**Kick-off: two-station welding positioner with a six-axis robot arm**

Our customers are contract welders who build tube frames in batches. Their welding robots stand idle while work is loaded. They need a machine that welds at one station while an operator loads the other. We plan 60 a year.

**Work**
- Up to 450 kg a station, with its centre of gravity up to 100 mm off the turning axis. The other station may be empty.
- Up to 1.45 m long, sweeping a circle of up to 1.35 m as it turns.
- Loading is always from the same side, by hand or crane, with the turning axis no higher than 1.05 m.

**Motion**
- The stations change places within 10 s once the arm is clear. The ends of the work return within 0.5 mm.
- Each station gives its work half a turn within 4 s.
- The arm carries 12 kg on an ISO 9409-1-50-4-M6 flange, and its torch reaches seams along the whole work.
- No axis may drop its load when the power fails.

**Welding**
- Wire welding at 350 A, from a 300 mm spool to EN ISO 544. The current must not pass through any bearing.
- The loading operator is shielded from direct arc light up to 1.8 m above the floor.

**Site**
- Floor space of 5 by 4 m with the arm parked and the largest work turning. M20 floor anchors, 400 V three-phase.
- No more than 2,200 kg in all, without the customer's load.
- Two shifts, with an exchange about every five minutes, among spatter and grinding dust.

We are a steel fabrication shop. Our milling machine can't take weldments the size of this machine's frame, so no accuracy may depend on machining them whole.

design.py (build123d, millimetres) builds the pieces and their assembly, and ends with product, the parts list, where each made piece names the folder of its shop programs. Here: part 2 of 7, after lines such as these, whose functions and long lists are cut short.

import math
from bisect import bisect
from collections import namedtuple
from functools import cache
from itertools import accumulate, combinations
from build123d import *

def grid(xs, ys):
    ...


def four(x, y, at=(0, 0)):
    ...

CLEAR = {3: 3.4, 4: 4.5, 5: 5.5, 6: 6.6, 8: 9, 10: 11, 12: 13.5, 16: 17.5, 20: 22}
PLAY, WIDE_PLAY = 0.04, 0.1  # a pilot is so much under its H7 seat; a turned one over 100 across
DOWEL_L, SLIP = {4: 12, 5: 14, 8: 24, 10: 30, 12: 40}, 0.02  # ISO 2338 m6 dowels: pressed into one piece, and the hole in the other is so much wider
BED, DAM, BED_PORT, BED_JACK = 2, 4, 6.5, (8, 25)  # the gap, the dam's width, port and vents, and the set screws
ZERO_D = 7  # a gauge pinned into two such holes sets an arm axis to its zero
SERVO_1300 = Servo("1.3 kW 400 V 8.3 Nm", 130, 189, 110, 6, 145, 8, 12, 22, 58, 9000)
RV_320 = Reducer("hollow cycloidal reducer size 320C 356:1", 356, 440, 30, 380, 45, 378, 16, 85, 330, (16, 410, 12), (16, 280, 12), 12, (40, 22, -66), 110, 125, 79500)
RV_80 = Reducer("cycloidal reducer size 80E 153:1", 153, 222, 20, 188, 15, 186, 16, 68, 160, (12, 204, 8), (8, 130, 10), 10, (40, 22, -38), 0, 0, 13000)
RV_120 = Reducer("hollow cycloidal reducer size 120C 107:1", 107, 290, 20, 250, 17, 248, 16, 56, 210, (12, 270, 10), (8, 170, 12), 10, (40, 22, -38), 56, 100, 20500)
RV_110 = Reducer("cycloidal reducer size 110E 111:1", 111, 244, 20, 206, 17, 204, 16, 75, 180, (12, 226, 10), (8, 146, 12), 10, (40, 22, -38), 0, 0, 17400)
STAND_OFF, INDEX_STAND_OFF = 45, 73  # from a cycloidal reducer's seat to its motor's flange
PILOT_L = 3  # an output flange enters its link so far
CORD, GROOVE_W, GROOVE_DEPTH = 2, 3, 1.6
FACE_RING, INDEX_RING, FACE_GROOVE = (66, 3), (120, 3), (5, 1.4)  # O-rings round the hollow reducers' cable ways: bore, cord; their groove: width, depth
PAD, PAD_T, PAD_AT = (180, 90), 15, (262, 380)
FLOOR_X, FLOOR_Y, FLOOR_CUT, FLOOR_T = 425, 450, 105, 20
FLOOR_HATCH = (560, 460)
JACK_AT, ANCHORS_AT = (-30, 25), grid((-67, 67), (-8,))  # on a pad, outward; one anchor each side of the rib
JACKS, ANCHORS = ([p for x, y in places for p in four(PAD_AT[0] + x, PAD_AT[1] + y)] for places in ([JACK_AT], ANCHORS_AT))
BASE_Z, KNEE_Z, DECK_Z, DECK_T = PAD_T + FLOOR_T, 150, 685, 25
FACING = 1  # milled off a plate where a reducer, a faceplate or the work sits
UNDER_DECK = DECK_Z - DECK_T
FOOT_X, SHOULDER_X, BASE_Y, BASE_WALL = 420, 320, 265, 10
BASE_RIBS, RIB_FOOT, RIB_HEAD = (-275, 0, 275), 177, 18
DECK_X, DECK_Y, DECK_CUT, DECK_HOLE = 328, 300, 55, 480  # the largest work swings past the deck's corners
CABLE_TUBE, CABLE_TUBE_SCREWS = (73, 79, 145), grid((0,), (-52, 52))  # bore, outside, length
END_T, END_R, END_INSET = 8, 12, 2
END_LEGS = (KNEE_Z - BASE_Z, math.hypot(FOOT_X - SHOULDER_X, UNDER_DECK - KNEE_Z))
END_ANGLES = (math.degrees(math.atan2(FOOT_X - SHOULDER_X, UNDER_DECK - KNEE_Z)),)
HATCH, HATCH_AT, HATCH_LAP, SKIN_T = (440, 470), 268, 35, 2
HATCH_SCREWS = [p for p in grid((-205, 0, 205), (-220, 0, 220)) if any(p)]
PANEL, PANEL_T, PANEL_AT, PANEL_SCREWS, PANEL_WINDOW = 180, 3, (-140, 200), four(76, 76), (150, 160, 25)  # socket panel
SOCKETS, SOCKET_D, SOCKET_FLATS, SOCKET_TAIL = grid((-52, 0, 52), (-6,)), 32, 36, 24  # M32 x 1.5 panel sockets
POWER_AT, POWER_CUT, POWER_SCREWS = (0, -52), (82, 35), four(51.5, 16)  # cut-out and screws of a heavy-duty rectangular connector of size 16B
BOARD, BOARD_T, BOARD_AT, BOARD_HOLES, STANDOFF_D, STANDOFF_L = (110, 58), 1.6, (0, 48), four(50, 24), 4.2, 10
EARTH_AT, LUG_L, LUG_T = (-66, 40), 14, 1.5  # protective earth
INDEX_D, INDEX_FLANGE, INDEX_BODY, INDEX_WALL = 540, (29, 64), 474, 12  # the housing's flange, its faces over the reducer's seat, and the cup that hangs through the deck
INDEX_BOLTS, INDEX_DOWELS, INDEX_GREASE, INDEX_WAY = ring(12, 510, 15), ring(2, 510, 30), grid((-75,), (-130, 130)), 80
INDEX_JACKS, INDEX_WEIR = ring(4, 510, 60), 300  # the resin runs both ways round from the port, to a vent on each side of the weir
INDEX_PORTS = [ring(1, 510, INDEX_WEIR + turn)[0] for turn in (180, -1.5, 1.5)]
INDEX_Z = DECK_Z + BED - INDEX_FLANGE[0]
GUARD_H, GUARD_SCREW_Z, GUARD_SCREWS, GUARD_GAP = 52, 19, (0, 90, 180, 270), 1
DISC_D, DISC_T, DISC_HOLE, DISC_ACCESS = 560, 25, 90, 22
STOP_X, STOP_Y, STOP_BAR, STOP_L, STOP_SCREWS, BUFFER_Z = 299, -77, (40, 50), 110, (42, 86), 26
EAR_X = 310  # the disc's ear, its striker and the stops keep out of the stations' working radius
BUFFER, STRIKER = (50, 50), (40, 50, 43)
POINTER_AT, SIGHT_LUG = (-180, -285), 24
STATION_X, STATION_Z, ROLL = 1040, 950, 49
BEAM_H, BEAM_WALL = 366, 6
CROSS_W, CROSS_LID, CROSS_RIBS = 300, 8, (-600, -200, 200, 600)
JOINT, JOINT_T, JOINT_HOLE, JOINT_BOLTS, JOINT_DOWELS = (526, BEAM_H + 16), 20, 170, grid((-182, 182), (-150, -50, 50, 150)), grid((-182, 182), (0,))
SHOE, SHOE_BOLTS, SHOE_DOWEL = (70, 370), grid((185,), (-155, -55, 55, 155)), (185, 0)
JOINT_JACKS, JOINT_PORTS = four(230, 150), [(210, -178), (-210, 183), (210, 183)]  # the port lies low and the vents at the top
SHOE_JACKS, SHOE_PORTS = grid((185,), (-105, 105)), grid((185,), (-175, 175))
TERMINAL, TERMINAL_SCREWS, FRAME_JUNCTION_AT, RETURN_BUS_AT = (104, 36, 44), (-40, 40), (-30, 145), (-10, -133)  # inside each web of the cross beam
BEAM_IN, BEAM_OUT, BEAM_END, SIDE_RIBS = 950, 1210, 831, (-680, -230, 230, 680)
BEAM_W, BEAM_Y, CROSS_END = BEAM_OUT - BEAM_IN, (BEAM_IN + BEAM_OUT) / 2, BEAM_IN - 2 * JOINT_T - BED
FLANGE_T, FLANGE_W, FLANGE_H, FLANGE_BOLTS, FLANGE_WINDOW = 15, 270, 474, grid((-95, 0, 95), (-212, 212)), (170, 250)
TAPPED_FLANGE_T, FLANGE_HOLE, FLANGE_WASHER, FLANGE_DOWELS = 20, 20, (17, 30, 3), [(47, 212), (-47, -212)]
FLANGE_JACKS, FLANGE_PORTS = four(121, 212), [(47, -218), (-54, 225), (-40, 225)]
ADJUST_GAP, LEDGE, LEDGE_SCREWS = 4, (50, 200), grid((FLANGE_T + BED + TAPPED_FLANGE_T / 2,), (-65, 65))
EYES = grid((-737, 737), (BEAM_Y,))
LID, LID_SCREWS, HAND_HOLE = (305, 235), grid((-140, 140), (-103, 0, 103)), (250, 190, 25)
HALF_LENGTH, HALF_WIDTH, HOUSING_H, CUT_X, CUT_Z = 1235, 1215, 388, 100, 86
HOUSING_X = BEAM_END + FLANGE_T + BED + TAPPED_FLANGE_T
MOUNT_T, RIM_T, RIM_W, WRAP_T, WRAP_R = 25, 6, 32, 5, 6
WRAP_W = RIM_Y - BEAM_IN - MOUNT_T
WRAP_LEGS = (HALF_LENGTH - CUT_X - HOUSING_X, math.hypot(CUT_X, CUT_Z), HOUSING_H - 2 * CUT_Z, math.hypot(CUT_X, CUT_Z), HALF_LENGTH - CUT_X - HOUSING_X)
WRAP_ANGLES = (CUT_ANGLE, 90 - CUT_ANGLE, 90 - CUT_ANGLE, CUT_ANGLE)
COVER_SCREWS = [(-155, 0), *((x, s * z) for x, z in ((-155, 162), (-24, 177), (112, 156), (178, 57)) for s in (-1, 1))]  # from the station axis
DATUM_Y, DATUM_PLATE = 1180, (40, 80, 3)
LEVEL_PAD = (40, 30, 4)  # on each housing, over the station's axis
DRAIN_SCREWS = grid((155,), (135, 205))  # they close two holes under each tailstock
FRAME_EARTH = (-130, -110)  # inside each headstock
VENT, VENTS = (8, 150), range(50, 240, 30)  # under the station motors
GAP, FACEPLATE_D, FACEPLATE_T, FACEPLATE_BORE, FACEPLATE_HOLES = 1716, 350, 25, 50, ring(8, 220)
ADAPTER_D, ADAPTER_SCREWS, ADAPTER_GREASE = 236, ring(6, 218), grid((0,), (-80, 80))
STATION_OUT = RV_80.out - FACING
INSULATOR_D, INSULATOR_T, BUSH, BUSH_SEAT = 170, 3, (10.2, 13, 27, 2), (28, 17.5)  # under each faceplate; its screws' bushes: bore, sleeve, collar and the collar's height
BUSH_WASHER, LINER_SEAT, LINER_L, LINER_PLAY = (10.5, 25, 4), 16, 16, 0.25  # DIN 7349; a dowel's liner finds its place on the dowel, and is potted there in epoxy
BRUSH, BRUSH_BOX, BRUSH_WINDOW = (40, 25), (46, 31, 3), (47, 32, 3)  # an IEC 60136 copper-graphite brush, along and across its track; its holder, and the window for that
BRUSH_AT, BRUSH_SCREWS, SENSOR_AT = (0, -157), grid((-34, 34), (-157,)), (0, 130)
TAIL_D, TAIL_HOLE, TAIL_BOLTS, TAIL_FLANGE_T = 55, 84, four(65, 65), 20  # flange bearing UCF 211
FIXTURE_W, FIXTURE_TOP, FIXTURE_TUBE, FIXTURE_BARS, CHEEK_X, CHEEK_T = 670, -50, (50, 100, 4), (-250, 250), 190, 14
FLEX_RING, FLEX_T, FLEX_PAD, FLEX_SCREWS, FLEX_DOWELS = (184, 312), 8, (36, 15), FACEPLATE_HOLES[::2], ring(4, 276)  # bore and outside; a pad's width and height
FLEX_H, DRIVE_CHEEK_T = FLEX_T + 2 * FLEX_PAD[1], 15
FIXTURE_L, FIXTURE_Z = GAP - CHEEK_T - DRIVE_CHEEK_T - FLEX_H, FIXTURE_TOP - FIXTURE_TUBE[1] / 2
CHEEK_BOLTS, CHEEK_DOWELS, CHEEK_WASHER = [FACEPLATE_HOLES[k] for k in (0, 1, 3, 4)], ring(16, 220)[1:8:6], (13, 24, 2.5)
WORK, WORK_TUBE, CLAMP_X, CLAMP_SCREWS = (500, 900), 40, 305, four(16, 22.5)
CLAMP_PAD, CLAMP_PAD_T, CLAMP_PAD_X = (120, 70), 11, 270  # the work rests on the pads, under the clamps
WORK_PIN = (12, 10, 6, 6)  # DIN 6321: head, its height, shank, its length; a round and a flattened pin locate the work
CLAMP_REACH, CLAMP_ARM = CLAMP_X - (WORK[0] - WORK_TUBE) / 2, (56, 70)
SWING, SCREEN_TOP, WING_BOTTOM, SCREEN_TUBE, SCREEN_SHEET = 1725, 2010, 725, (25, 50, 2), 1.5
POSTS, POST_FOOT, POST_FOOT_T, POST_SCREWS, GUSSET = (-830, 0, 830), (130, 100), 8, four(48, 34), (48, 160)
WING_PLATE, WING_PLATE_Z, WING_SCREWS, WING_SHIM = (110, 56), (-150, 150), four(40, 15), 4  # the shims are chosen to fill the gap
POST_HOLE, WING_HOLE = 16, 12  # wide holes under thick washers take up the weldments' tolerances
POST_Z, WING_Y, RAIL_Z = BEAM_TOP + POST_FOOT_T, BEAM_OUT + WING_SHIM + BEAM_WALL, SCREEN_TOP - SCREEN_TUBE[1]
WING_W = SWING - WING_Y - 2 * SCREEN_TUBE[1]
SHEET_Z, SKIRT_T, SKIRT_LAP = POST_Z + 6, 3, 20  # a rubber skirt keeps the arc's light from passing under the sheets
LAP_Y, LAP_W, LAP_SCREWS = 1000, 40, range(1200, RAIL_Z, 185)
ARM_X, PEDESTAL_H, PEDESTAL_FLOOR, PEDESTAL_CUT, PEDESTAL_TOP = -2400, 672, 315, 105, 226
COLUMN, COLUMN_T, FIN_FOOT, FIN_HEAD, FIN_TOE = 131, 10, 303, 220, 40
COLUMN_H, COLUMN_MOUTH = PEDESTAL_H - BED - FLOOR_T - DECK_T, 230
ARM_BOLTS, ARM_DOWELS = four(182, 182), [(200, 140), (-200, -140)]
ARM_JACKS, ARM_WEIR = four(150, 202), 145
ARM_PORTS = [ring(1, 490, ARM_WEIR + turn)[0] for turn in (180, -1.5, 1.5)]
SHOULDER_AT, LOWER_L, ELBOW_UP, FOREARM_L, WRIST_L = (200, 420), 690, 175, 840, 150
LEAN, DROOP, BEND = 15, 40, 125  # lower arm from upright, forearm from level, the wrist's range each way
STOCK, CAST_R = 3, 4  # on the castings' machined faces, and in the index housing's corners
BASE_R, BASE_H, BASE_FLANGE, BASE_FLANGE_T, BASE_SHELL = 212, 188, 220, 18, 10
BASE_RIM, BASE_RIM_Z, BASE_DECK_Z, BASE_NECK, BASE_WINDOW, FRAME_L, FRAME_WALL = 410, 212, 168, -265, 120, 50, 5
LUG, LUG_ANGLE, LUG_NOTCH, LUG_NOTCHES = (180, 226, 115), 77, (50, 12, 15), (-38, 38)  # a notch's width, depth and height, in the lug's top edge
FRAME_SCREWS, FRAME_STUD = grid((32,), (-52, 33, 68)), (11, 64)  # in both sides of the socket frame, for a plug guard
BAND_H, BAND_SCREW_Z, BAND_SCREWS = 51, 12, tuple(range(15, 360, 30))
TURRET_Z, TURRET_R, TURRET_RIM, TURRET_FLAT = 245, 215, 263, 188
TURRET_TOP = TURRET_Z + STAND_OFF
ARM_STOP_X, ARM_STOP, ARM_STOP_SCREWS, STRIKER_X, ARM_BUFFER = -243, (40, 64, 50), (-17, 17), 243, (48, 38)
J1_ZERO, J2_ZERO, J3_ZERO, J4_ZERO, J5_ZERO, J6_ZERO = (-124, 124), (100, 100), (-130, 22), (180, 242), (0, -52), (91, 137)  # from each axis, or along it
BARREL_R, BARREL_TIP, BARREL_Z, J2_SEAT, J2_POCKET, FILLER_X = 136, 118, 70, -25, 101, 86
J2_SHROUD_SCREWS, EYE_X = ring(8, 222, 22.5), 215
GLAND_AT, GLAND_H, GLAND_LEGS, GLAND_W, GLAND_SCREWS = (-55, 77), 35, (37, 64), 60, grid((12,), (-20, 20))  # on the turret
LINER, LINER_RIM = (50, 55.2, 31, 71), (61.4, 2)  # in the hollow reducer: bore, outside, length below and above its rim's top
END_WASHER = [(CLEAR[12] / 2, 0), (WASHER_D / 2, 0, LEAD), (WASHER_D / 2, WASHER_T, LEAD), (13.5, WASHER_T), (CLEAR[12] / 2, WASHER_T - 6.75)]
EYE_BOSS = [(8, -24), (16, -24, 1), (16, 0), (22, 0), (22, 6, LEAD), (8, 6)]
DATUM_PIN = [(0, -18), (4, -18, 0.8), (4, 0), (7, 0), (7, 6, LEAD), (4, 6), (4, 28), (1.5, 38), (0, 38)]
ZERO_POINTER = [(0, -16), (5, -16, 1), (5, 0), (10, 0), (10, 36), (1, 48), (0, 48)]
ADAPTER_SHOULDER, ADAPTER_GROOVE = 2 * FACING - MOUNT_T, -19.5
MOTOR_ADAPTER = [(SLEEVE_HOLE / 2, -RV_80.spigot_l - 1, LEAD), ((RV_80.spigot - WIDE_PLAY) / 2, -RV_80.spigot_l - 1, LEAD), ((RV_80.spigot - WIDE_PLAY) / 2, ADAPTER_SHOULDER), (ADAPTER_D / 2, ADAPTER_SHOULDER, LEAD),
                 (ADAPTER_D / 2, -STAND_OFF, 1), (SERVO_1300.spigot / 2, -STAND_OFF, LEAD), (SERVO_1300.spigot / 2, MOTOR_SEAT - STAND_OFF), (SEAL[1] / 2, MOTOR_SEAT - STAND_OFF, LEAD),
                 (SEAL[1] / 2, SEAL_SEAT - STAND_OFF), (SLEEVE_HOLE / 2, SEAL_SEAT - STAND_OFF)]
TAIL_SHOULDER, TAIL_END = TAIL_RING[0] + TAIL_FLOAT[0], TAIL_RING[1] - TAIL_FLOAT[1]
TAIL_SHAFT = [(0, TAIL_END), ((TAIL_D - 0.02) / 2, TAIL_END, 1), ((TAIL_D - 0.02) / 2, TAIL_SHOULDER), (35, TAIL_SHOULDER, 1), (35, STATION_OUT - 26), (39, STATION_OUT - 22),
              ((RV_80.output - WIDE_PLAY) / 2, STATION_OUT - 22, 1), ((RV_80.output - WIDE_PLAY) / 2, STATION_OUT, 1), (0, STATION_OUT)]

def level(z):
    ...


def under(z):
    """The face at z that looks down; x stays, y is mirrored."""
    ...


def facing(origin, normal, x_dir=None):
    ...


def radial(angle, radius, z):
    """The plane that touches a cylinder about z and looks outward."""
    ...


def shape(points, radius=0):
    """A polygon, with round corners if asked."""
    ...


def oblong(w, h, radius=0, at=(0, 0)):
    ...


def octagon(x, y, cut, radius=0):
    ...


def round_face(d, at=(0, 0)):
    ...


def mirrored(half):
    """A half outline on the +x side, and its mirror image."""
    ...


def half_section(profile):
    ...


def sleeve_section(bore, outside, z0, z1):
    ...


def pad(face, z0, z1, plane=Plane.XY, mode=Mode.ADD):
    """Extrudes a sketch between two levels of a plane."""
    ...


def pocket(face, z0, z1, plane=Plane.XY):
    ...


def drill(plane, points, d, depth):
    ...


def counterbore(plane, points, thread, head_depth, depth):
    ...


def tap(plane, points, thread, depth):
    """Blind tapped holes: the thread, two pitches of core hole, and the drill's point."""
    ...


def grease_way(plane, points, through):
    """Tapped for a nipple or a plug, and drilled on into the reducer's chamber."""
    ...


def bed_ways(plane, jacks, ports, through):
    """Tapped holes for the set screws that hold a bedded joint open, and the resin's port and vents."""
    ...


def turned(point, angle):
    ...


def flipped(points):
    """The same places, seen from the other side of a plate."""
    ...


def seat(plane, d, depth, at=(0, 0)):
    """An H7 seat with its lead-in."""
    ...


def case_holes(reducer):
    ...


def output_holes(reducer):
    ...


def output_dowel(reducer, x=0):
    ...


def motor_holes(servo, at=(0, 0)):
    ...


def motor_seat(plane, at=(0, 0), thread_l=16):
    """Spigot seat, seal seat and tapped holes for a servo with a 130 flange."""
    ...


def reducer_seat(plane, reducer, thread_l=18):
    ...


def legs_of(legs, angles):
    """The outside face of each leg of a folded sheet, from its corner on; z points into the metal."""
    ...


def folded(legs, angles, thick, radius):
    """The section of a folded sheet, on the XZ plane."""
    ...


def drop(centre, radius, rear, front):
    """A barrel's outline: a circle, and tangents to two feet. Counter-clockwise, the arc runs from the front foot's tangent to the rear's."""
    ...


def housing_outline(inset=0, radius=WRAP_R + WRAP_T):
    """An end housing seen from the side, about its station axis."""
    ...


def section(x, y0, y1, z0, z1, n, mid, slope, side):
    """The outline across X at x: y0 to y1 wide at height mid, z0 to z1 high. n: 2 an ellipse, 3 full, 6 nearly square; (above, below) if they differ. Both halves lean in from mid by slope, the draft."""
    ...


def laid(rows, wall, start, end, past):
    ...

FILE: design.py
def body(rows, wall=0.0, start=None, end=None, side=0, past=1.0, draft=1.5, at=Plane.XY):
    """A smooth solid along X through rows (x, y0, y1, z0, z1, n, mid); n and mid may be left off; mid = z0 (a flat bottom) is for solid bodies with square or dome ends only.
    start, end: (depth, "dome", "y", "z" or "flat") closes that end inside the first or last x, round or with an edge radius, and the next row lies further in than depth; None cuts it square and leaves it open.
    With wall: the room inside, which runs past an open end. side: 1 or -1 gives only what lies above or below mid; a room then reaches 1 past it, so that a half shell is the one less the other. at: where X, Y and Z lie."""
    rows = [(*r[:6], r[6] - side * bool(wall)) for r in laid(rows, wall, start, end, past)]
    near = [(rows[max(k - 1, 0)], rows[min(k + 1, len(rows) - 1)]) for k in range(len(rows))]
    steep = [min(math.hypot(1, max(abs(b[1] - a[1]), abs(b[2] - a[2])) / (b[0] - a[0])), 4) for a, b in near]
    return Solid.make_loft([at * section(*r, math.tan(math.radians(draft)) * s, side) for r, s in zip(rows, steep)])


# ---------------------------------------------------------------- positioner: base
def make_floor_plate():
    with BuildPart() as plate:
        pad(octagon(FLOOR_X, FLOOR_Y, FLOOR_CUT, 15), 0, FLOOR_T)
        pocket(oblong(*FLOOR_HATCH, 40), 0, FLOOR_T)
        drill(level(FLOOR_T), ANCHORS, CLEAR[20], FLOOR_T)
        drill(level(FLOOR_T), JACKS, 16, FLOOR_T)
    return plate.part


def make_foot_pad():
    with BuildPart() as foot:
        pad(oblong(*PAD, 15), 0, PAD_T)
        drill(level(PAD_T), ANCHORS_AT, CLEAR[20], PAD_T)
        drill(level(PAD_T), [JACK_AT], CLEAR[16], PAD_T)
    return foot.part


def make_base_front_wall():
    with BuildPart() as wall:
        pad(shape(mirrored([(FOOT_X, BASE_Z), (FOOT_X, KNEE_Z), (SHOULDER_X, UNDER_DECK)])), 0, BASE_WALL)
    return wall.part


def make_base_rear_wall():
    blank = make_base_front_wall()
    with BuildPart() as wall:
        add(blank)
        pocket(oblong(*PANEL_WINDOW, PANEL_AT), 0, BASE_WALL)  # for the socket panel
        drill(level(BASE_WALL), [(PANEL_AT[0] + x, PANEL_AT[1] + y) for x, y in PANEL_SCREWS], 6, BASE_WALL)
    return wall.part


def make_base_end_wall():
    slope = legs_of(END_LEGS, END_ANGLES)[1]
    with BuildPart() as wall:
        extrude(folded(END_LEGS, END_ANGLES, END_T, END_R), BASE_Y - BASE_WALL, dir=(0, 1, 0), both=True)
        pocket(oblong(HATCH[0] - 2 * HATCH_LAP, HATCH[1] - 2 * HATCH_LAP, 30, (HATCH_AT, 0)), 0, END_T, slope)
        drill(slope.offset(END_T), [(HATCH_AT + x, y) for x, y in HATCH_SCREWS], 6, END_T)
    return wall.part


def make_base_rib():
    with BuildPart() as rib:
        pad(shape([(0, BASE_Z), (RIB_FOOT, BASE_Z), (RIB_FOOT, KNEE_Z), (RIB_HEAD, UNDER_DECK), (0, UNDER_DECK)]), 0, BASE_WALL)
    return rib.part


def make_base_deck():
    top = level(DECK_T)
    with BuildPart() as deck:
        pad(octagon(DECK_X, DECK_Y, DECK_CUT), 0, DECK_T)
        drill(top, [(0, 0)], DECK_HOLE, DECK_T)  # the index drive is lowered through it
        drill(top, INDEX_BOLTS + grid((-STOP_X, STOP_X), (0,)), 12, DECK_T)
        drill(top, INDEX_DOWELS, 10 + SLIP, DECK_T)
        drill(top, grid((-STOP_X, STOP_X), [STOP_Y - y for y in STOP_SCREWS]), 16, DECK_T)
        drill(top, [POINTER_AT], 10, DECK_T)
    return deck.part


@cache
def index_housing_skin():
    """About the reducer's seat, with z toward the motor."""
    (foot, top), rim, cup, back = INDEX_FLANGE, INDEX_D / 2 + STOCK, INDEX_BODY / 2, INDEX_STAND_OFF + STOCK
    with BuildPart() as skin:
        revolve(half_section([(0, -top - STOCK), (rim + 1, -top - STOCK), (rim, STOCK - foot), (cup, STOCK - foot), (cup - 1, 18), (cup - 30, 42), (cup - 31, back), (0, back)]), Axis.Z)
        fillet([e for e in skin.edges().filter_by(GeomType.CIRCLE) if e.radius < rim - 1 and e.arc_center.Z < back - 1], CAST_R)
    return skin.part


@cache
def index_housing_room():
    mouth, wall, bore, floor = -INDEX_FLANGE[1] - 35, INDEX_BODY / 2 - INDEX_WALL, RV_320.spigot / 2 - STOCK, RV_320.spigot_l + 1 - STOCK
    with BuildPart() as room:
        revolve(half_section([(0, mouth), (wall - 1, mouth), (wall, -INDEX_FLANGE[1] - STOCK), (wall - 1, -STOCK), (bore, -STOCK), (bore - 1, floor), (0, floor)]), Axis.Z)
        fillet([e for e in room.edges().filter_by(GeomType.CIRCLE) if e.arc_center.Z > -2 * STOCK], CAST_R)
    return room.part


def make_index_housing():
    skin, room, (foot, top), back = index_housing_skin(), index_housing_room(), INDEX_FLANGE, level(INDEX_STAND_OFF)
    with BuildPart() as housing:
        add(skin)
        add(room, mode=Mode.SUBTRACT)
        pocket(round_face(600), 0, 2 * STOCK, back)
        revolve(sleeve_section(INDEX_D, 600, -top - STOCK, 0), Axis.Z, mode=Mode.SUBTRACT)
        revolve(sleeve_section(INDEX_BODY, 600, -foot, 0), Axis.Z, mode=Mode.SUBTRACT)
        pocket(round_face(RV_320.flange + 4), 0, STOCK + CAST_R, under(0))
        reducer_seat(under(0), RV_320, 24)
        pocket(round_face(INDEX_RING[0] + 2 * FACE_GROOVE[0]) - round_face(INDEX_RING[0]), 0, RV_320.spigot_l + 1 + FACE_GROOVE[1])
        motor_seat(back, (RV_320.offset, 0))
        drill(back, [(0, 0)], INDEX_WAY, INDEX_STAND_OFF)
        tap(back, CABLE_TUBE_SCREWS, 6, 12)
        grease_way(back, INDEX_GREASE, INDEX_STAND_OFF - RV_320.spigot_l)
        drill(under(-top - STOCK), INDEX_BOLTS, 22, STOCK)  # spot faces
        drill(level(-foot), INDEX_BOLTS, CLEAR[12], top)
        drill(level(-foot), flipped(INDEX_DOWELS), 10, top)
        bed_ways(level(-foot), flipped(INDEX_JACKS), flipped(INDEX_PORTS), top)
        for angle in GUARD_SCREWS:
            tap(radial(angle, INDEX_D / 2, INDEX_Z - DECK_Z - 1 - GUARD_SCREW_Z), [(0, 0)], 6, 10)
    return housing.part


def make_cable_tube():
    """Keeps the twisting cables off the reducer's bore and the housing's edges."""
    bore, outside, long = CABLE_TUBE
    with BuildPart() as guard:
        pad(round_face(outside), -long, 7)
        pad(oblong(outside + 4, 2 * CABLE_TUBE_SCREWS[1][1] + 18, 30), 0, 4)
        drill(level(7), [(0, 0)], bore, long + 7)
        fillet([e for e in guard.edges().filter_by(GeomType.CIRCLE) if abs(e.radius - bore / 2) < 0.1], 2)
        drill(level(4), CABLE_TUBE_SCREWS, CLEAR[6], 4)
    return guard.part


def make_base_hatch():
    with BuildPart() as hatch:
        pad(oblong(*HATCH, 12), 0, SKIN_T)
        drill(level(SKIN_T), HATCH_SCREWS, CLEAR[6], SKIN_T)
    return hatch.part


def make_socket_panel():
    with BuildPart() as panel:
        pad(oblong(PANEL, PANEL, 10), 0, PANEL_T)
        drill(level(PANEL_T), [*PANEL_SCREWS, EARTH_AT], CLEAR[6], PANEL_T)
        drill(level(PANEL_T), SOCKETS, SOCKET_D + 0.4, PANEL_T)
        pocket(oblong(*POWER_CUT, 2, POWER_AT), 0, PANEL_T)
        drill(level(PANEL_T), [(POWER_AT[0] + x, POWER_AT[1] + y) for x, y in POWER_SCREWS], 4, PANEL_T)
        drill(level(PANEL_T), [(BOARD_AT[0] + x, BOARD_AT[1] + y) for x, y in BOARD_HOLES], STANDOFF_D, PANEL_T)
    return panel.part


def make_brake_board():
    with BuildPart() as board:
        pad(oblong(*BOARD), 0, BOARD_T)
        drill(level(BOARD_T), BOARD_HOLES, 3.2, BOARD_T)
    return board.part


def make_end_washer():
    with BuildPart() as washer:
        revolve(half_section(END_WASHER), Axis.Z)
    return washer.part


def band(bore, high, screw_z, angles, thread, seam):
    """A rolled strip with an open seam at that angle."""
    with BuildPart() as strip:
        revolve(Rot(0, 0, seam + GUARD_GAP / 2) * sleeve_section(bore, bore + 2 * SKIN_T, 0, high), Axis.Z, 360 - GUARD_GAP)
        for angle in angles:
            drill(radial(angle, bore / 2 + 2 * SKIN_T, screw_z), [(0, 0)], CLEAR[thread], 3 * SKIN_T)
    return strip.part


def make_ring_guard():
    return band(INDEX_D + 0.2, GUARD_H, GUARD_SCREW_Z, GUARD_SCREWS, 6, 45)


def make_turning_disc():
    top = level(DISC_T)
    with BuildPart() as disc:
        pad(round_face(DISC_D), 0, DISC_T)
        pad(shape([(240, -85), (EAR_X, -35), (EAR_X, 35), (240, 85)], 8), 0, DISC_T)  # ear for the striker
        pad(Rot(0, 0, math.degrees(math.atan2(*POINTER_AT[::-1]))) * oblong(200 + SIGHT_LUG, SIGHT_LUG, SIGHT_LUG / 2 - 1, (math.hypot(*POINTER_AT) - 100, 0)), 0, DISC_T)
        drill(top, [POINTER_AT], 5, DISC_T)  # a pin through it meets the pointer at zero
        drill(top, [(0, 0)], DISC_HOLE, DISC_T)  # cable way
        seat(under(0), RV_320.output, PILOT_L)
        counterbore(top, output_holes(RV_320), 12, 13, DISC_T)
        drill(top, output_dowel(RV_320) + mirrored([SHOE_DOWEL]), 12 + SLIP, DISC_T)
        drill(top, mirrored([(math.hypot(*INDEX_BOLTS[0]), 0)]), DISC_ACCESS, DISC_T)  # turned over each screw of the housing
        drill(top, mirrored(SHOE_BOLTS), 16, DISC_T)
    return disc.part


def make_striker():
    with BuildPart() as striker:
        pad(oblong(*STRIKER[:2]), -STRIKER[2], 0)
    return striker.part


def make_stop_block():
    wide, high = STOP_BAR
    with BuildPart() as block:
        pad(oblong(wide, STOP_L, at=(0, -STOP_L / 2)), 0, high)
        counterbore(level(high), [(0, -y) for y in STOP_SCREWS], 16, 17, high)
        tap(facing((0, 0, BUFFER_Z), (0, 1, 0)), [(0, 0)], 10, 16)
    return block.part


def make_zero_pointer():
    with BuildPart() as pointer:
        revolve(half_section(ZERO_POINTER), Axis.Z)
        drill(facing((0, 10, 18), (0, 1, 0)), [(0, 0)], 5.2, 20)  # for a tommy bar
    return pointer.part


# ---------------------------------------------------------------- positioner: beams
def make_cross_beam_floor():
    with BuildPart() as plate:
        pad(oblong(CROSS_W - 2 * BEAM_WALL, 2 * CROSS_END), 0, BEAM_WALL)
        drill(level(BEAM_WALL), [(0, 0)], DISC_HOLE + 20, BEAM_WALL)
    return plate.part


def make_cross_beam_web():
    top = level(BEAM_WALL)
    with BuildPart() as plate:
        pad(oblong(2 * CROSS_END, BEAM_H), 0, BEAM_WALL)
        pocket(oblong(*HAND_HOLE), 0, BEAM_WALL)  # to the cable grip and the plugs
        drill(top, LID_SCREWS, 6, BEAM_WALL)
        drill(top, [(x + u, y) for x, y in (FRAME_JUNCTION_AT, RETURN_BUS_AT) for u in TERMINAL_SCREWS], CLEAR[5], BEAM_WALL)
    return plate.part


def make_cross_beam_lid():
    with BuildPart() as plate:
        pad(oblong(CROSS_W - 2 * BEAM_WALL, 2 * CROSS_END), 0, CROSS_LID)
        drill(level(CROSS_LID), [(x, post + y) for post in POSTS for x, y in POST_SCREWS], 8, CROSS_LID)
    return plate.part


def make_cross_beam_rib():
    with BuildPart() as rib:
        pad(octagon(CROSS_W / 2 - BEAM_WALL, (BEAM_H - BEAM_WALL - CROSS_LID) / 2, 15), 0, BEAM_WALL)
        pocket(oblong(190, 250, 40), 0, BEAM_WALL)
    return rib.part


def make_cross_beam_shoe():
    top = level(JOINT_T)
    with BuildPart() as shoe:
        pad(oblong(*SHOE, at=((CROSS_W + SHOE[0]) / 2, 0)), 0, JOINT_T)
        drill(top, SHOE_BOLTS, CLEAR[16], JOINT_T)
        drill(top, [SHOE_DOWEL], 12 + SLIP, JOINT_T)  # its dowel is set in retaining compound, so that no press bears on the reducer
        bed_ways(top, SHOE_JACKS, SHOE_PORTS, JOINT_T)
    return shoe.part


def joint_plate(thick, hole, dowel):
    with BuildPart() as plate:
        pad(oblong(*JOINT, 5), 0, thick)
        drill(level(thick), [(0, 0)], JOINT_HOLE, thick)  # cable way
        drill(level(thick), JOINT_BOLTS, hole, thick)
        drill(level(thick), JOINT_DOWELS, dowel, thick)
    return plate.part


def make_cross_beam_flange():
    blank = joint_plate(JOINT_T, CLEAR[16], 12)
    with BuildPart() as flange:
        add(blank)
        bed_ways(level(JOINT_T), JOINT_JACKS, JOINT_PORTS, JOINT_T)
    return flange.part


def make_side_beam_pad():
    return joint_plate(JOINT_T, 16, 12 + SLIP)


def make_side_beam_face():
    top = level(BEAM_WALL)
    with BuildPart() as plate:
        pad(oblong(2 * BEAM_END, BEAM_H), 0, BEAM_WALL)
        pocket(oblong(*HAND_HOLE), 0, BEAM_WALL)  # cable hatch
        drill(top, LID_SCREWS, 6, BEAM_WALL)
        drill(top, [(x, z + y) for z in WING_PLATE_Z for x, y in WING_SCREWS], 6, BEAM_WALL)
    return plate.part


def make_side_beam_back():
    with BuildPart() as plate:
        pad(oblong(2 * BEAM_END, BEAM_H), 0, BEAM_WALL)
        drill(level(BEAM_WALL), [(0, 0)], JOINT_HOLE + 20, BEAM_WALL)
        drill(level(BEAM_WALL), JOINT_BOLTS + JOINT_DOWELS, 22, BEAM_WALL)  # room for tap and reamer
    return plate.part


def make_side_beam_floor():
    with BuildPart() as plate:
        pad(oblong(2 * BEAM_END, BEAM_W - 2 * BEAM_WALL), 0, BEAM_WALL)
    return plate.part


def make_side_beam_lid():
    blank = make_side_beam_floor()
    with BuildPart() as plate:
        add(blank)
        drill(level(BEAM_WALL), [(x, 0) for x, _ in EYES], 2 * EYE_BOSS[1][0] + 0.5, BEAM_WALL)
    return plate.part


def make_side_beam_rib():
    with BuildPart() as rib:
        pad(octagon(BEAM_W / 2 - BEAM_WALL, BEAM_H / 2 - BEAM_WALL, 15), 0, BEAM_WALL)
        pocket(oblong(*FLANGE_WINDOW, 40), 0, BEAM_WALL)
    return rib.part


def end_flange(high, thick, hole, dowel):
    with BuildPart() as flange:
        pad(oblong(FLANGE_W, high, 5), 0, thick)
        pocket(oblong(*FLANGE_WINDOW, 40), 0, thick)  # cable way
        drill(level(thick), FLANGE_BOLTS, hole, thick)
        drill(level(thick), FLANGE_DOWELS, dowel, thick)
    return flange.part


def make_side_beam_flange():
    """The ledge's jacks set the housing's height and roll in these wide holes, and the set screws its distance and both its angles; the tail shaft's float takes up the rest."""
    blank = end_flange(FLANGE_H, FLANGE_T, FLANGE_HOLE, 10)
    with BuildPart() as flange:
        add(blank)
        bed_ways(level(FLANGE_T), FLANGE_JACKS, FLANGE_PORTS, FLANGE_T)
    return flange.part


def make_jack_ledge():
    with BuildPart() as ledge:
        pad(oblong(*LEDGE, 4, (FLANGE_T + BED, 0)), 0, FLANGE_T)
        drill(level(FLANGE_T), LEDGE_SCREWS, 12, FLANGE_T)
    return ledge.part


def make_eye_boss():
    with BuildPart() as boss:
        revolve(half_section(EYE_BOSS), Axis.Z)
    return boss.part


def make_middle_cover():
    with BuildPart() as cover:
        pad(oblong(*LID, 8), 0, SKIN_T)
        drill(level(SKIN_T), LID_SCREWS, CLEAR[6], SKIN_T)
    return cover.part


# ---------------------------------------------------------------- positioner: housings and stations
def make_housing_flange():
    return end_flange(FLANGE_H - 2 * ADJUST_GAP, TAPPED_FLANGE_T, 16, 10 + SLIP)


def make_headstock_plate():
    face = level(0)
    with BuildPart() as plate:
        pad(housing_outline(), -MOUNT_T, 0)
        drill(face, [(0, 0)], RV_80.flange + 2, FACING)
        drill(under(-MOUNT_T), [(0, 0)], ADAPTER_D + 2, FACING)
        seat(level(-FACING), RV_80.spigot, MOUNT_T)
        seat(under(FACING - MOUNT_T), RV_80.spigot, 1)
        drill(face, case_holes(RV_80) + ADAPTER_SCREWS, 8, MOUNT_T)
        pocket(oblong(*BRUSH_WINDOW, BRUSH_AT), -MOUNT_T, 0)
        drill(face, [*BRUSH_SCREWS, FRAME_EARTH], 6, MOUNT_T)
        drill(face, [SENSOR_AT], 12, MOUNT_T)
    return plate.part


def make_tailstock_plate():
    face = level(0)
    with BuildPart() as plate:
        pad(housing_outline(), -MOUNT_T, 0)
        drill(face, [(0, 0)], TAIL_HOLE, MOUNT_T)
        drill(face, TAIL_BOLTS, 16, MOUNT_T)
        pocket(oblong(*BRUSH_WINDOW, BRUSH_AT), -MOUNT_T, 0)
        drill(face, BRUSH_SCREWS, 6, MOUNT_T)
    return plate.part


def housing_wrap():
    end = legs_of(WRAP_LEGS, WRAP_ANGLES)[2]
    with BuildPart() as wrap:
        extrude(folded(WRAP_LEGS, WRAP_ANGLES, WRAP_T, WRAP_R), WRAP_W, dir=(0, 1, 0))
        drill(end.offset(WRAP_T), [(WRAP_LEGS[2] / 2, DATUM_Y - BEAM_IN - MOUNT_T)], 8.4, WRAP_T)
    return wrap.part


def make_tailstock_wrap():
    blank = housing_wrap()
    with BuildPart() as wrap:
        add(blank)
        drill(legs_of(WRAP_LEGS, WRAP_ANGLES)[4].offset(WRAP_T), DRAIN_SCREWS, 6, WRAP_T)
    return wrap.part


def make_headstock_wrap():
    blank = housing_wrap()
    with BuildPart() as wrap:
        add(blank)
        with BuildSketch():
            with Locations(*grid(VENTS, (WRAP_W / 2,))):
                SlotOverall(VENT[1], VENT[0], rotation=90)
        extrude(amount=WRAP_T, mode=Mode.SUBTRACT)
    return wrap.part


def make_housing_rim():
    with BuildPart() as rim:
        pad(housing_outline(), 0, RIM_T)
        pocket(housing_outline(RIM_W, 20), 0, RIM_T)
        drill(level(RIM_T), COVER_SCREWS, 6, RIM_T)
    return rim.part


def make_housing_cover():
    with BuildPart() as cover:
        pad(housing_outline(), 0, SKIN_T)
        pocket(oblong(12, HOUSING_H, at=(HOUSING_X - STATION_X, 0)), 0, SKIN_T)  # clears the flange's weld
        drill(level(SKIN_T), COVER_SCREWS, CLEAR[6], SKIN_T)
    return cover.part


def make_datum_pin():
    """The arm touches its point to learn where the positioner stands."""
    with BuildPart() as pin:
        revolve(half_section(DATUM_PIN), Axis.Z)
    return pin.part


def make_datum_plate():
    with BuildPart() as plate:
        pad(oblong(*DATUM_PLATE[:2], 4), 0, DATUM_PLATE[2])
        drill(level(DATUM_PLATE[2]), [(0, 0)], 8.4, DATUM_PLATE[2])
    return plate.part


def make_level_pad():
    """A straightedge and a level lie across these when the housings are lined up."""
    with BuildPart() as plate:
        pad(oblong(*LEVEL_PAD[:2], 4), 0, LEVEL_PAD[2])
    return plate.part


def make_motor_adapter():
    back = under(-STAND_OFF)
    with BuildPart() as adapter:
        revolve(half_section(MOTOR_ADAPTER), Axis.Z)
        revolve(sleeve_section(RV_80.spigot - 2 * GROOVE_DEPTH, RV_80.spigot, ADAPTER_GROOVE - GROOVE_W / 2, ADAPTER_GROOVE + GROOVE_W / 2), Axis.Z, mode=Mode.SUBTRACT)
        drill(back, ADAPTER_SCREWS, CLEAR[8], STAND_OFF + ADAPTER_SHOULDER)
        grease_way(back, ADAPTER_GREASE, STAND_OFF - RV_80.spigot_l)
        tap(back, motor_holes(SERVO_1300), SERVO_1300.screw, 16)
    return adapter.part


def make_tail_shaft():
    with BuildPart() as shaft:
        revolve(half_section(TAIL_SHAFT), Axis.Z)
        drill(level(STATION_OUT), output_holes(RV_80), RV_80.holes[2], 22)
        drill(level(STATION_OUT), output_dowel(RV_80), RV_80.dowel, 22)
        tap(under(TAIL_END), [(0, 0)], 12, 26)
    return shaft.part


def make_faceplate_insulator():
    """Keeps the welding current out of the reducer, the tail bearing and the earthed frame."""
    with BuildPart() as cup:
        pad(round_face(INSULATOR_D - WIDE_PLAY), -PILOT_L, INSULATOR_T)
        seat(under(-PILOT_L), RV_80.output, PILOT_L)
        drill(level(INSULATOR_T), output_holes(RV_80), CLEAR[12], INSULATOR_T)
        drill(level(INSULATOR_T), output_dowel(RV_80), CLEAR[10], INSULATOR_T)
    return cup.part


def make_faceplate():
    face = level(FACEPLATE_T)
    with BuildPart() as plate:
        pad(round_face(FACEPLATE_D), 0, FACEPLATE_T)
        seat(under(0), INSULATOR_D, INSULATOR_T)
        seat(face, FACEPLATE_BORE, FACEPLATE_T)
        drill(face, output_holes(RV_80), *BUSH_SEAT)
        drill(face, output_holes(RV_80), CLEAR[12], FACEPLATE_T)
        drill(face, output_dowel(RV_80), LINER_SEAT, FACEPLATE_T)
        drill(face, FACEPLATE_HOLES, 12, FACEPLATE_T)
        drill(face, CHEEK_DOWELS, 10 + SLIP, FACEPLATE_T)
        drill(face, FLEX_DOWELS[::2], 12, FACEPLATE_T)
        tap(under(0), flipped([SENSOR_AT]), 8, 15)  # for the home flag
    return plate.part


def tube(wide, high, wall, length, start=0, end=0):
    """Box tube along x from 0; a mitre of 45 degrees leaves the +y side the longer."""
    with BuildPart() as bar:
        pad(oblong(wide, high, 2 * wall), 0, length, Plane.YZ)
        pocket(oblong(wide - 2 * wall, high - 2 * wall, wall), 0, length, Plane.YZ)
        if start:
            pocket(shape([(-1, wide / 2 + 1), (-1, -wide / 2 - 1), (wide + 1, -wide / 2 - 1)]), -high, high)
        if end:
            pocket(shape([(length + 1, wide / 2 + 1), (length + 1, -wide / 2 - 1), (length - wide - 1, -wide / 2 - 1)]), -high, high)
    return bar.part


def make_fixture_rail():
    return tube(*FIXTURE_TUBE, FIXTURE_L, 45, 45)


def make_fixture_end():
    return tube(*FIXTURE_TUBE, FIXTURE_W, 45, 45)


def make_fixture_bar():
    return tube(*FIXTURE_TUBE, FIXTURE_W - 2 * FIXTURE_TUBE[0])


def make_clamp_pad():
    """Its milled top is left bare: the welding current leaves the work through it."""
    with BuildPart() as block:
        pad(oblong(*CLAMP_PAD, 4, (CLAMP_PAD_X - CLAMP_X, 0)), -CLAMP_PAD_T, 0)
        drill(level(0), CLAMP_SCREWS, 8, CLAMP_PAD_T)
        drill(level(0), [(-CLAMP_REACH, 0)], WORK_PIN[2], CLAMP_PAD_T)
    return block.part


def make_fixture_cheek():
    """Its milled face on the tailstock's faceplate is left bare, for the welding current. Two dowels locate it; they are set in a weak retaining compound, so that no press bears on the tail bearing, and are pushed through to take the fixture off."""
    with BuildPart() as cheek:
        pad(shape(mirrored([(CHEEK_X, -140), (CHEEK_X, FIXTURE_TOP), (CHEEK_X / 2, 108)]), 15), -FACING, CHEEK_T)
        pocket(oblong(FACEPLATE_D + 6, 300), -FACING, 0)
        drill(level(CHEEK_T), CHEEK_BOLTS, CLEAR[12], CHEEK_T)
        drill(level(CHEEK_T), CHEEK_DOWELS, 10 + SLIP, CHEEK_T)
        drill(level(CHEEK_T), [(0, 0)], FACEPLATE_BORE + 2, CHEEK_T)
    return cheek.part


def make_drive_cheek():
    """Hangs on the flex ring by two pads, whose seats are left bare for the welding current."""
    with BuildPart() as cheek:
        pad(shape(mirrored([(40, -162), (80, -140), (CHEEK_X, -140), (CHEEK_X, FIXTURE_TOP), (85, -30), (40, 162)]), 15), 0, DRIVE_CHEEK_T)
        drill(level(DRIVE_CHEEK_T), FLEX_SCREWS[1::2] + FLEX_DOWELS[1::2], 12, DRIVE_CHEEK_T)
    return cheek.part


def make_flex_ring():
    top = level(FLEX_T)
    with BuildPart() as flex:
        pad(round_face(FLEX_RING[1]) - round_face(FLEX_RING[0]), 0, FLEX_T)
        drill(top, FLEX_SCREWS, CLEAR[12], FLEX_T)
        drill(top, FLEX_DOWELS, 12 + SLIP, FLEX_T)
    return flex.part


def make_flex_pad():
    (bore, outside), (wide, high) = FLEX_RING, FLEX_PAD
    with BuildPart() as block:
        pad(oblong((outside - bore) / 2, wide, 8, ((outside + bore) / 4, 0)), 0, high)
        drill(level(high), FLEX_SCREWS[:1], CLEAR[12], high)
        drill(level(high), FLEX_DOWELS[:1], 12 + SLIP, high)
    return block.part

# ---------------------------------------------------------------- screen
def screen_tube(length, start=0, end=0):
    return tube(SCREEN_TUBE[1], SCREEN_TUBE[0], SCREEN_TUBE[2], length, start, end)


def make_screen_rail():
    return screen_tube(2 * SWING, 45, 45)


def make_screen_post():
    return screen_tube(RAIL_Z - POST_Z)


def make_wing_inner_post():
    return screen_tube(RAIL_Z - WING_BOTTOM)


def make_wing_outer_post():
    return screen_tube(SCREEN_TOP - WING_BOTTOM, 45, 45)


def make_wing_rail():
    return screen_tube(WING_W + SCREEN_TUBE[1], 45)


def screen_sheet(wide, high, lap_at=None):
    with BuildPart() as sheet:
        pad(oblong(wide, high, at=(wide / 2, -high / 2)), 0, SCREEN_SHEET)
        if lap_at:
            drill(level(SCREEN_SHEET), [(lap_at, z - RAIL_Z) for z in LAP_SCREWS], CLEAR[6], SCREEN_SHEET)
    return sheet.part


def make_screen_middle_sheet():
    return screen_sheet(POSTS[2] - SCREEN_TUBE[1], RAIL_Z - SHEET_Z)


def make_screen_lap_sheet():
    seam = LAP_Y - POSTS[2] - SCREEN_TUBE[1] / 2
    return screen_sheet(seam + LAP_W / 2, RAIL_Z - SHEET_Z, seam)


def make_screen_side_sheet():
    return screen_sheet(WING_Y - LAP_Y + LAP_W / 2, RAIL_Z - SHEET_Z, LAP_W / 2)


def make_wing_sheet():
    return screen_sheet(WING_W, RAIL_Z - WING_BOTTOM - SCREEN_TUBE[1])


def make_post_foot():
    with BuildPart() as foot:
        pad(oblong(*POST_FOOT, 6), 0, POST_FOOT_T)
        drill(level(POST_FOOT_T), POST_SCREWS, POST_HOLE, POST_FOOT_T)
        drill(level(POST_FOOT_T), [(0, 0)], CLEAR[8], POST_FOOT_T)  # vents the post
    return foot.part


def make_post_gusset():
    with BuildPart() as gusset:
        pad(shape([(6, 0), (GUSSET[0], 0), (GUSSET[0], 8), (5, GUSSET[1]), (0, GUSSET[1]), (0, 6)]), 0, BEAM_WALL)
    return gusset.part


def wing_pad(thick):
    with BuildPart() as plate:
        pad(oblong(*WING_PLATE, 5), 0, thick)
        drill(level(thick), WING_SCREWS, WING_HOLE, thick)
    return plate.part


def make_wing_plate():
    return wing_pad(BEAM_WALL)


def make_wing_shim():
    return wing_pad(WING_SHIM)


# ---------------------------------------------------------------- pedestal
def make_pedestal_floor():
    with BuildPart() as plate:
        pad(octagon(PEDESTAL_FLOOR, PEDESTAL_FLOOR, PEDESTAL_CUT, 15), 0, FLOOR_T)
        drill(level(FLOOR_T), [(0, 0)], 180, FLOOR_T)
        drill(level(FLOOR_T), four(275, 185) + four(185, 275), CLEAR[20], FLOOR_T)  # anchors
    return plate.part


def make_pedestal_wall():
    with BuildPart() as wall:
        pad(shape(mirrored([(FIN_FOOT, 0), (FIN_FOOT, FIN_TOE), (FIN_HEAD, COLUMN_H)])), 0, COLUMN_T)
    return wall.part


def make_pedestal_web():
    with BuildPart() as web:
        pad(oblong(2 * (COLUMN - COLUMN_T), COLUMN_H, at=(0, COLUMN_H / 2)), 0, COLUMN_T)
    return web.part


def make_pedestal_fin():
    with BuildPart() as fin:
        pad(shape([(COLUMN, 0), (FIN_FOOT, 0), (FIN_FOOT, FIN_TOE), (FIN_HEAD, COLUMN_H), (COLUMN, COLUMN_H)]), 0, COLUMN_T)
    return fin.part


def make_pedestal_top():
    with BuildPart() as plate:
        pad(oblong(2 * PEDESTAL_TOP, 2 * PEDESTAL_TOP, 45), 0, DECK_T)
        pocket(oblong(COLUMN_MOUTH, COLUMN_MOUTH, 20), 0, DECK_T)  # for the cable loops
        drill(level(DECK_T), ARM_BOLTS, 16, DECK_T)
        drill(level(DECK_T), ARM_DOWELS, 12, DECK_T)
    return plate.part


# ---------------------------------------------------------------- arm castings: the skin, the room inside it, and the machined piece
def drafted(outline, z0, z1, lean):
    """A boss from outline(0) at z0 to outline(lean) at z1."""
    return Solid.make_loft([(level(z0) * outline(0)).outer_wire(), (level(z1) * outline(lean)).outer_wire()], ruled=True)


def boss(d, z0, z1, at=(0, 0), lean=None):
    """A round boss that is d across at z0 and narrows toward z1."""
    return drafted(lambda k: round_face(d - 2 * k, at), z0, z1, abs(z1 - z0) * 0.03 if lean is None else lean)


def ear(at, z0, z1, centre=(0, 0)):
    """A lug that reaches from a barrel to a zero hole at that place from its axis."""
    toward = Pos(*centre) * Rot(0, 0, math.degrees(math.atan2(at[1], at[0])))
    return drafted(lambda k: toward * oblong(68 - 2 * k, 28 - 2 * k, 13 - k, (math.hypot(*at) - 20, 0)), z0, z1, abs(z1 - z0) * 0.03)


def draft_end(x, way):
    """Leans a casting's square end at x away from the parting."""
    pocket(shape([(x, 0), (x - way * 2, 100), (x + way * 20, 100), (x + way * 20, -100), (x - way * 2, -100)]), -400, 400, Plane.XZ)


@cache
def arm_base_skin():
    with BuildPart() as skin:
        revolve(half_section([(0, -STOCK), (BASE_R + 3, -STOCK), (BASE_R - 1, BASE_H - 1), (BASE_RIM / 2 + STOCK, BASE_H - 1), (BASE_RIM / 2 + STOCK - 0.6, BASE_RIM_Z),
                              (BASE_RIM / 2 - 11, BASE_RIM_Z), (BASE_RIM / 2 - 14, BASE_H + 3), (125, BASE_H + 3), (121, BASE_H + 7), (0, BASE_H + 7)]), Axis.Z)
        add(drafted(lambda k: oblong(2 * (BASE_FLANGE - k), 2 * (BASE_FLANGE - k), 38), -STOCK, BASE_FLANGE_T + 2, 0.6))
        add(drafted(lambda k: oblong(120 - 2 * k, PANEL + 8 - 2 * k, 8, (BASE_NECK + 54.5, 0)), -STOCK, BASE_H + 2, 3.5))
        for side in (-1, 1):
            add(Rot(0, 0, side * LUG_ANGLE) * drafted(lambda k: oblong(100 - 2 * k, LUG[0] - 2 * k, 22, (LUG[1] - 50, 0)), -STOCK, LUG[2], 2.5))
            for y in LUG_NOTCHES:
                add(Rot(0, 0, side * LUG_ANGLE) * drafted(lambda k: oblong(2 * (LUG_NOTCH[1] + k), LUG_NOTCH[0] + 2 * k, 6, (LUG[1], y)), LUG[2] - LUG_NOTCH[2], LUG[2] + 1, 0.5), mode=Mode.SUBTRACT)
    return skin.part


@cache
def arm_base_room():
    with BuildPart() as room:
        revolve(half_section([(0, -30), (BASE_R + 3 - BASE_SHELL, -30), (BASE_R - 1 - BASE_SHELL, BASE_DECK_Z, 14), (112, BASE_DECK_Z), (108, BASE_DECK_Z - 4), (0, BASE_DECK_Z - 4)]), Axis.Z)
        pad(oblong(BASE_WINDOW + 10, BASE_WINDOW, 24, (0, PANEL / 2 + 4)), BASE_NECK - 40, -150, Plane.YZ)
        pad(oblong(34, BASE_WINDOW + 10, at=(BASE_NECK - 23, 0)), -30, PANEL / 2)  # the core's tail print
    return room.part


def make_arm_base():
    skin, room, deck = arm_base_skin(), arm_base_room(), TURRET_Z - RV_120.out
    with BuildPart() as base:
        add(skin)
        add(room, mode=Mode.SUBTRACT)
        pocket(oblong(800, 800), -2 * STOCK, 0)
        pocket(oblong(250, 250), deck + PILOT_L, BASE_RIM_Z)
        seat(level(deck + PILOT_L), RV_120.output, PILOT_L)
        drill(level(deck), [(0, 0)], RV_120.hollow, 40)
        drill(level(deck), [(0, 0)], LINER_RIM[0] + 0.6, LINER_RIM[1] + 0.2)
        drill(level(deck), output_holes(RV_120), CLEAR[12], 40)
        drill(level(deck), output_dowel(RV_120), RV_120.dowel + SLIP, 40)
        drill(level(BASE_H + 4), [J1_ZERO], ZERO_D, 40)
        drill(under(BASE_DECK_Z - 6), output_holes(RV_120), 26, 5)  # spot faces
        revolve(sleeve_section(BASE_RIM, 600, BASE_H, BASE_RIM_Z + 1), Axis.Z, mode=Mode.SUBTRACT)
        tap(level(BASE_H), grid((ARM_STOP_X,), ARM_STOP_SCREWS), 12, 21)
        drill(level(BASE_FLANGE_T + 4), ARM_BOLTS, 34, 4)  # spot faces
        drill(level(BASE_FLANGE_T), ARM_BOLTS, CLEAR[16], BASE_FLANGE_T)
        drill(under(0), flipped(ARM_DOWELS), 12 + SLIP, BASE_FLANGE_T + 4)
        bed_ways(under(0), flipped(ARM_JACKS), flipped(ARM_PORTS), BASE_FLANGE_T + 4)
        pocket(oblong(30, 220, at=(BASE_NECK - 15, 0)), 0, BASE_RIM_Z)
        tap(facing((BASE_NECK, 0, PANEL / 2 + 4), (-1, 0, 0)), PANEL_SCREWS, 6, 15)
        for angle in BAND_SCREWS:
            drill(radial(angle, BASE_RIM / 2 + 1, BASE_H + 1 + BAND_SCREW_Z), [(0, 0)], 5, 18)
    return base.part


def make_base_band():
    return band(BASE_RIM + 0.2, BAND_H, BAND_SCREW_Z, BAND_SCREWS, 5, 90)


FRAME_SIDES = [facing((0, PANEL / 2, 0), (0, 1, 0)), facing((0, -PANEL / 2, 0), (0, -1, 0))]


def on_frame(points):
    """Places on both sides of the socket frame."""
    return [face.location * Pos(*p) for face, same in zip(FRAME_SIDES, (flipped(points), points)) for p in same]


def make_socket_frame():
    blank = tube(PANEL, PANEL, FRAME_WALL, FRAME_L)
    with BuildPart() as frame:
        add(blank)
        for thread, points in ((4, FRAME_SCREWS), (8, [FRAME_STUD])):
            for place in on_frame(points):
                drill(Plane(place), [(0, 0)], thread, FRAME_WALL)
    return frame.part


def make_arm_stop():
    high = ARM_STOP[2]
    with BuildPart() as block:
        pad(oblong(*ARM_STOP[:2]), 0, high)
        counterbore(level(high), grid((0,), ARM_STOP_SCREWS), 12, 13, high)
    return block.part


def make_trunk_liner():
    """Keeps the twisting trunk off the reducer's bore; its rim lies between base and reducer."""
    bore, outside, below, above = LINER
    with BuildPart() as liner:
        revolve(sleeve_section(bore, outside, -below, above), Axis.Z)
        fillet([e for e in liner.edges().filter_by(GeomType.CIRCLE) if abs(e.radius - bore / 2) < 0.1], 1.5)
        revolve(sleeve_section(outside, LINER_RIM[0], -LINER_RIM[1], 0), Axis.Z)
    return liner.part


TURRET_UP = Plane((0, 0, 0), (1, 0, 0), (0, 1, 0))  # in the turret's side view: z is upright, y points away from the motors
TURRET_ZERO, ELBOW_ZERO, WRIST_ZERO = turned(J2_ZERO, 90 - LEAN), turned(J3_ZERO, 90 - LEAN + DROOP), turned(J5_ZERO, -DROOP)  # the zero holes' mates in the next link


@cache
def turret_skin():
    outline = lambda k, heel=SHOULDER_AT[0] - BARREL_R + 2: drop(SHOULDER_AT, BARREL_R - k, (heel + k, TURRET_Z + 10), (TURRET_R - 6 - 1.4 * k, TURRET_Z + 10))
    roof = shape([(0, TURRET_Z - 5.7), (260, TURRET_Z - 1), (260, TURRET_TOP + 1.5), (0, TURRET_TOP + 6.5), (-260, TURRET_TOP + 1.5), (-260, TURRET_Z - 1)])
    with BuildPart() as skin:
        add(TURRET_UP.location * Solid.revolve(half_section([(0, TURRET_Z - 8), (TURRET_R, TURRET_Z - 8), (TURRET_R, TURRET_RIM), (TURRET_FLAT - 7, TURRET_TOP + 7), (0, TURRET_TOP + 7)]), 360, Axis.Z))
        pad(round_face(52, (STRIKER_X, 0)), TURRET_Z - 8, TURRET_TOP + 8, TURRET_UP)
        pad(oblong(50, 48, at=(STRIKER_X - 25, 0)), TURRET_Z - 8, TURRET_TOP + 8, TURRET_UP)
        pad(roof, -300, 300, Plane((0, 0, 0), (0, 0, -1), (1, 0, 0)), Mode.INTERSECT)
        add(drafted(lambda k: outline(k + 7, 153), 0, BARREL_Z + STOCK, BARREL_R - BARREL_TIP - 7))
        add(drafted(outline, 0, 6, 2))
        add(drafted(outline, 0, J2_SEAT - STOCK, 1.5))
        for z in (J2_SEAT + 1, 16):
            add(ear(TURRET_ZERO, 0, z, SHOULDER_AT))
        add(boss(RV_110.spigot - 2 * STOCK, J2_SEAT - STOCK, J2_SEAT + RV_110.spigot_l + 1 - STOCK, SHOULDER_AT), mode=Mode.SUBTRACT)
        pad(round_face(32, (EYE_X, 0)), SHOULDER_AT[1] + 110, SHOULDER_AT[1] + BARREL_R + 6, TURRET_UP)
        add(boss(2 * J2_POCKET + 4, BARREL_Z + STOCK, J2_SEAT + STAND_OFF + STOCK, SHOULDER_AT, 2), mode=Mode.SUBTRACT)
    return skin.part


@cache
def turret_room():
    seat_r, z = RV_120.spigot / 2 - STOCK, TURRET_Z
    with BuildPart() as room:
        add(TURRET_UP.location * Solid.revolve(half_section([(0, z - 45), (203, z - 45), (203, z + 2), (186, z + 24), (153, z + 24, 5), (151, z - STOCK), (seat_r, z - STOCK), (seat_r - 1, z + 15), (0, z + 15)]), 360, Axis.Z))
    return room.part


GLAND_FOOT = Pos(GLAND_AT[0], GLAND_AT[1] - GLAND_LEGS[0]) * Rot(0, 0, 90)
TURRET_PADS = [(110, 176, 9, (-147, 0)), (134, 134, 25, (0, -RV_120.offset)), (104, 106, 9, (110, -138)), (GLAND_W + 8, 48, 9, (GLAND_AT[0], 58))]  # milled flats for hood, motor, spool stand and gland bracket
TURRET_BOTTOM = Plane((0, TURRET_Z, 0), (1, 0, 0), (0, -1, 0))
J2_MOTOR_FACE, J2_FACE, EYE_Y = Plane((*SHOULDER_AT, J2_SEAT + STAND_OFF)), facing((*SHOULDER_AT, J2_SEAT), (0, 0, -1)), SHOULDER_AT[1] + BARREL_R + 2
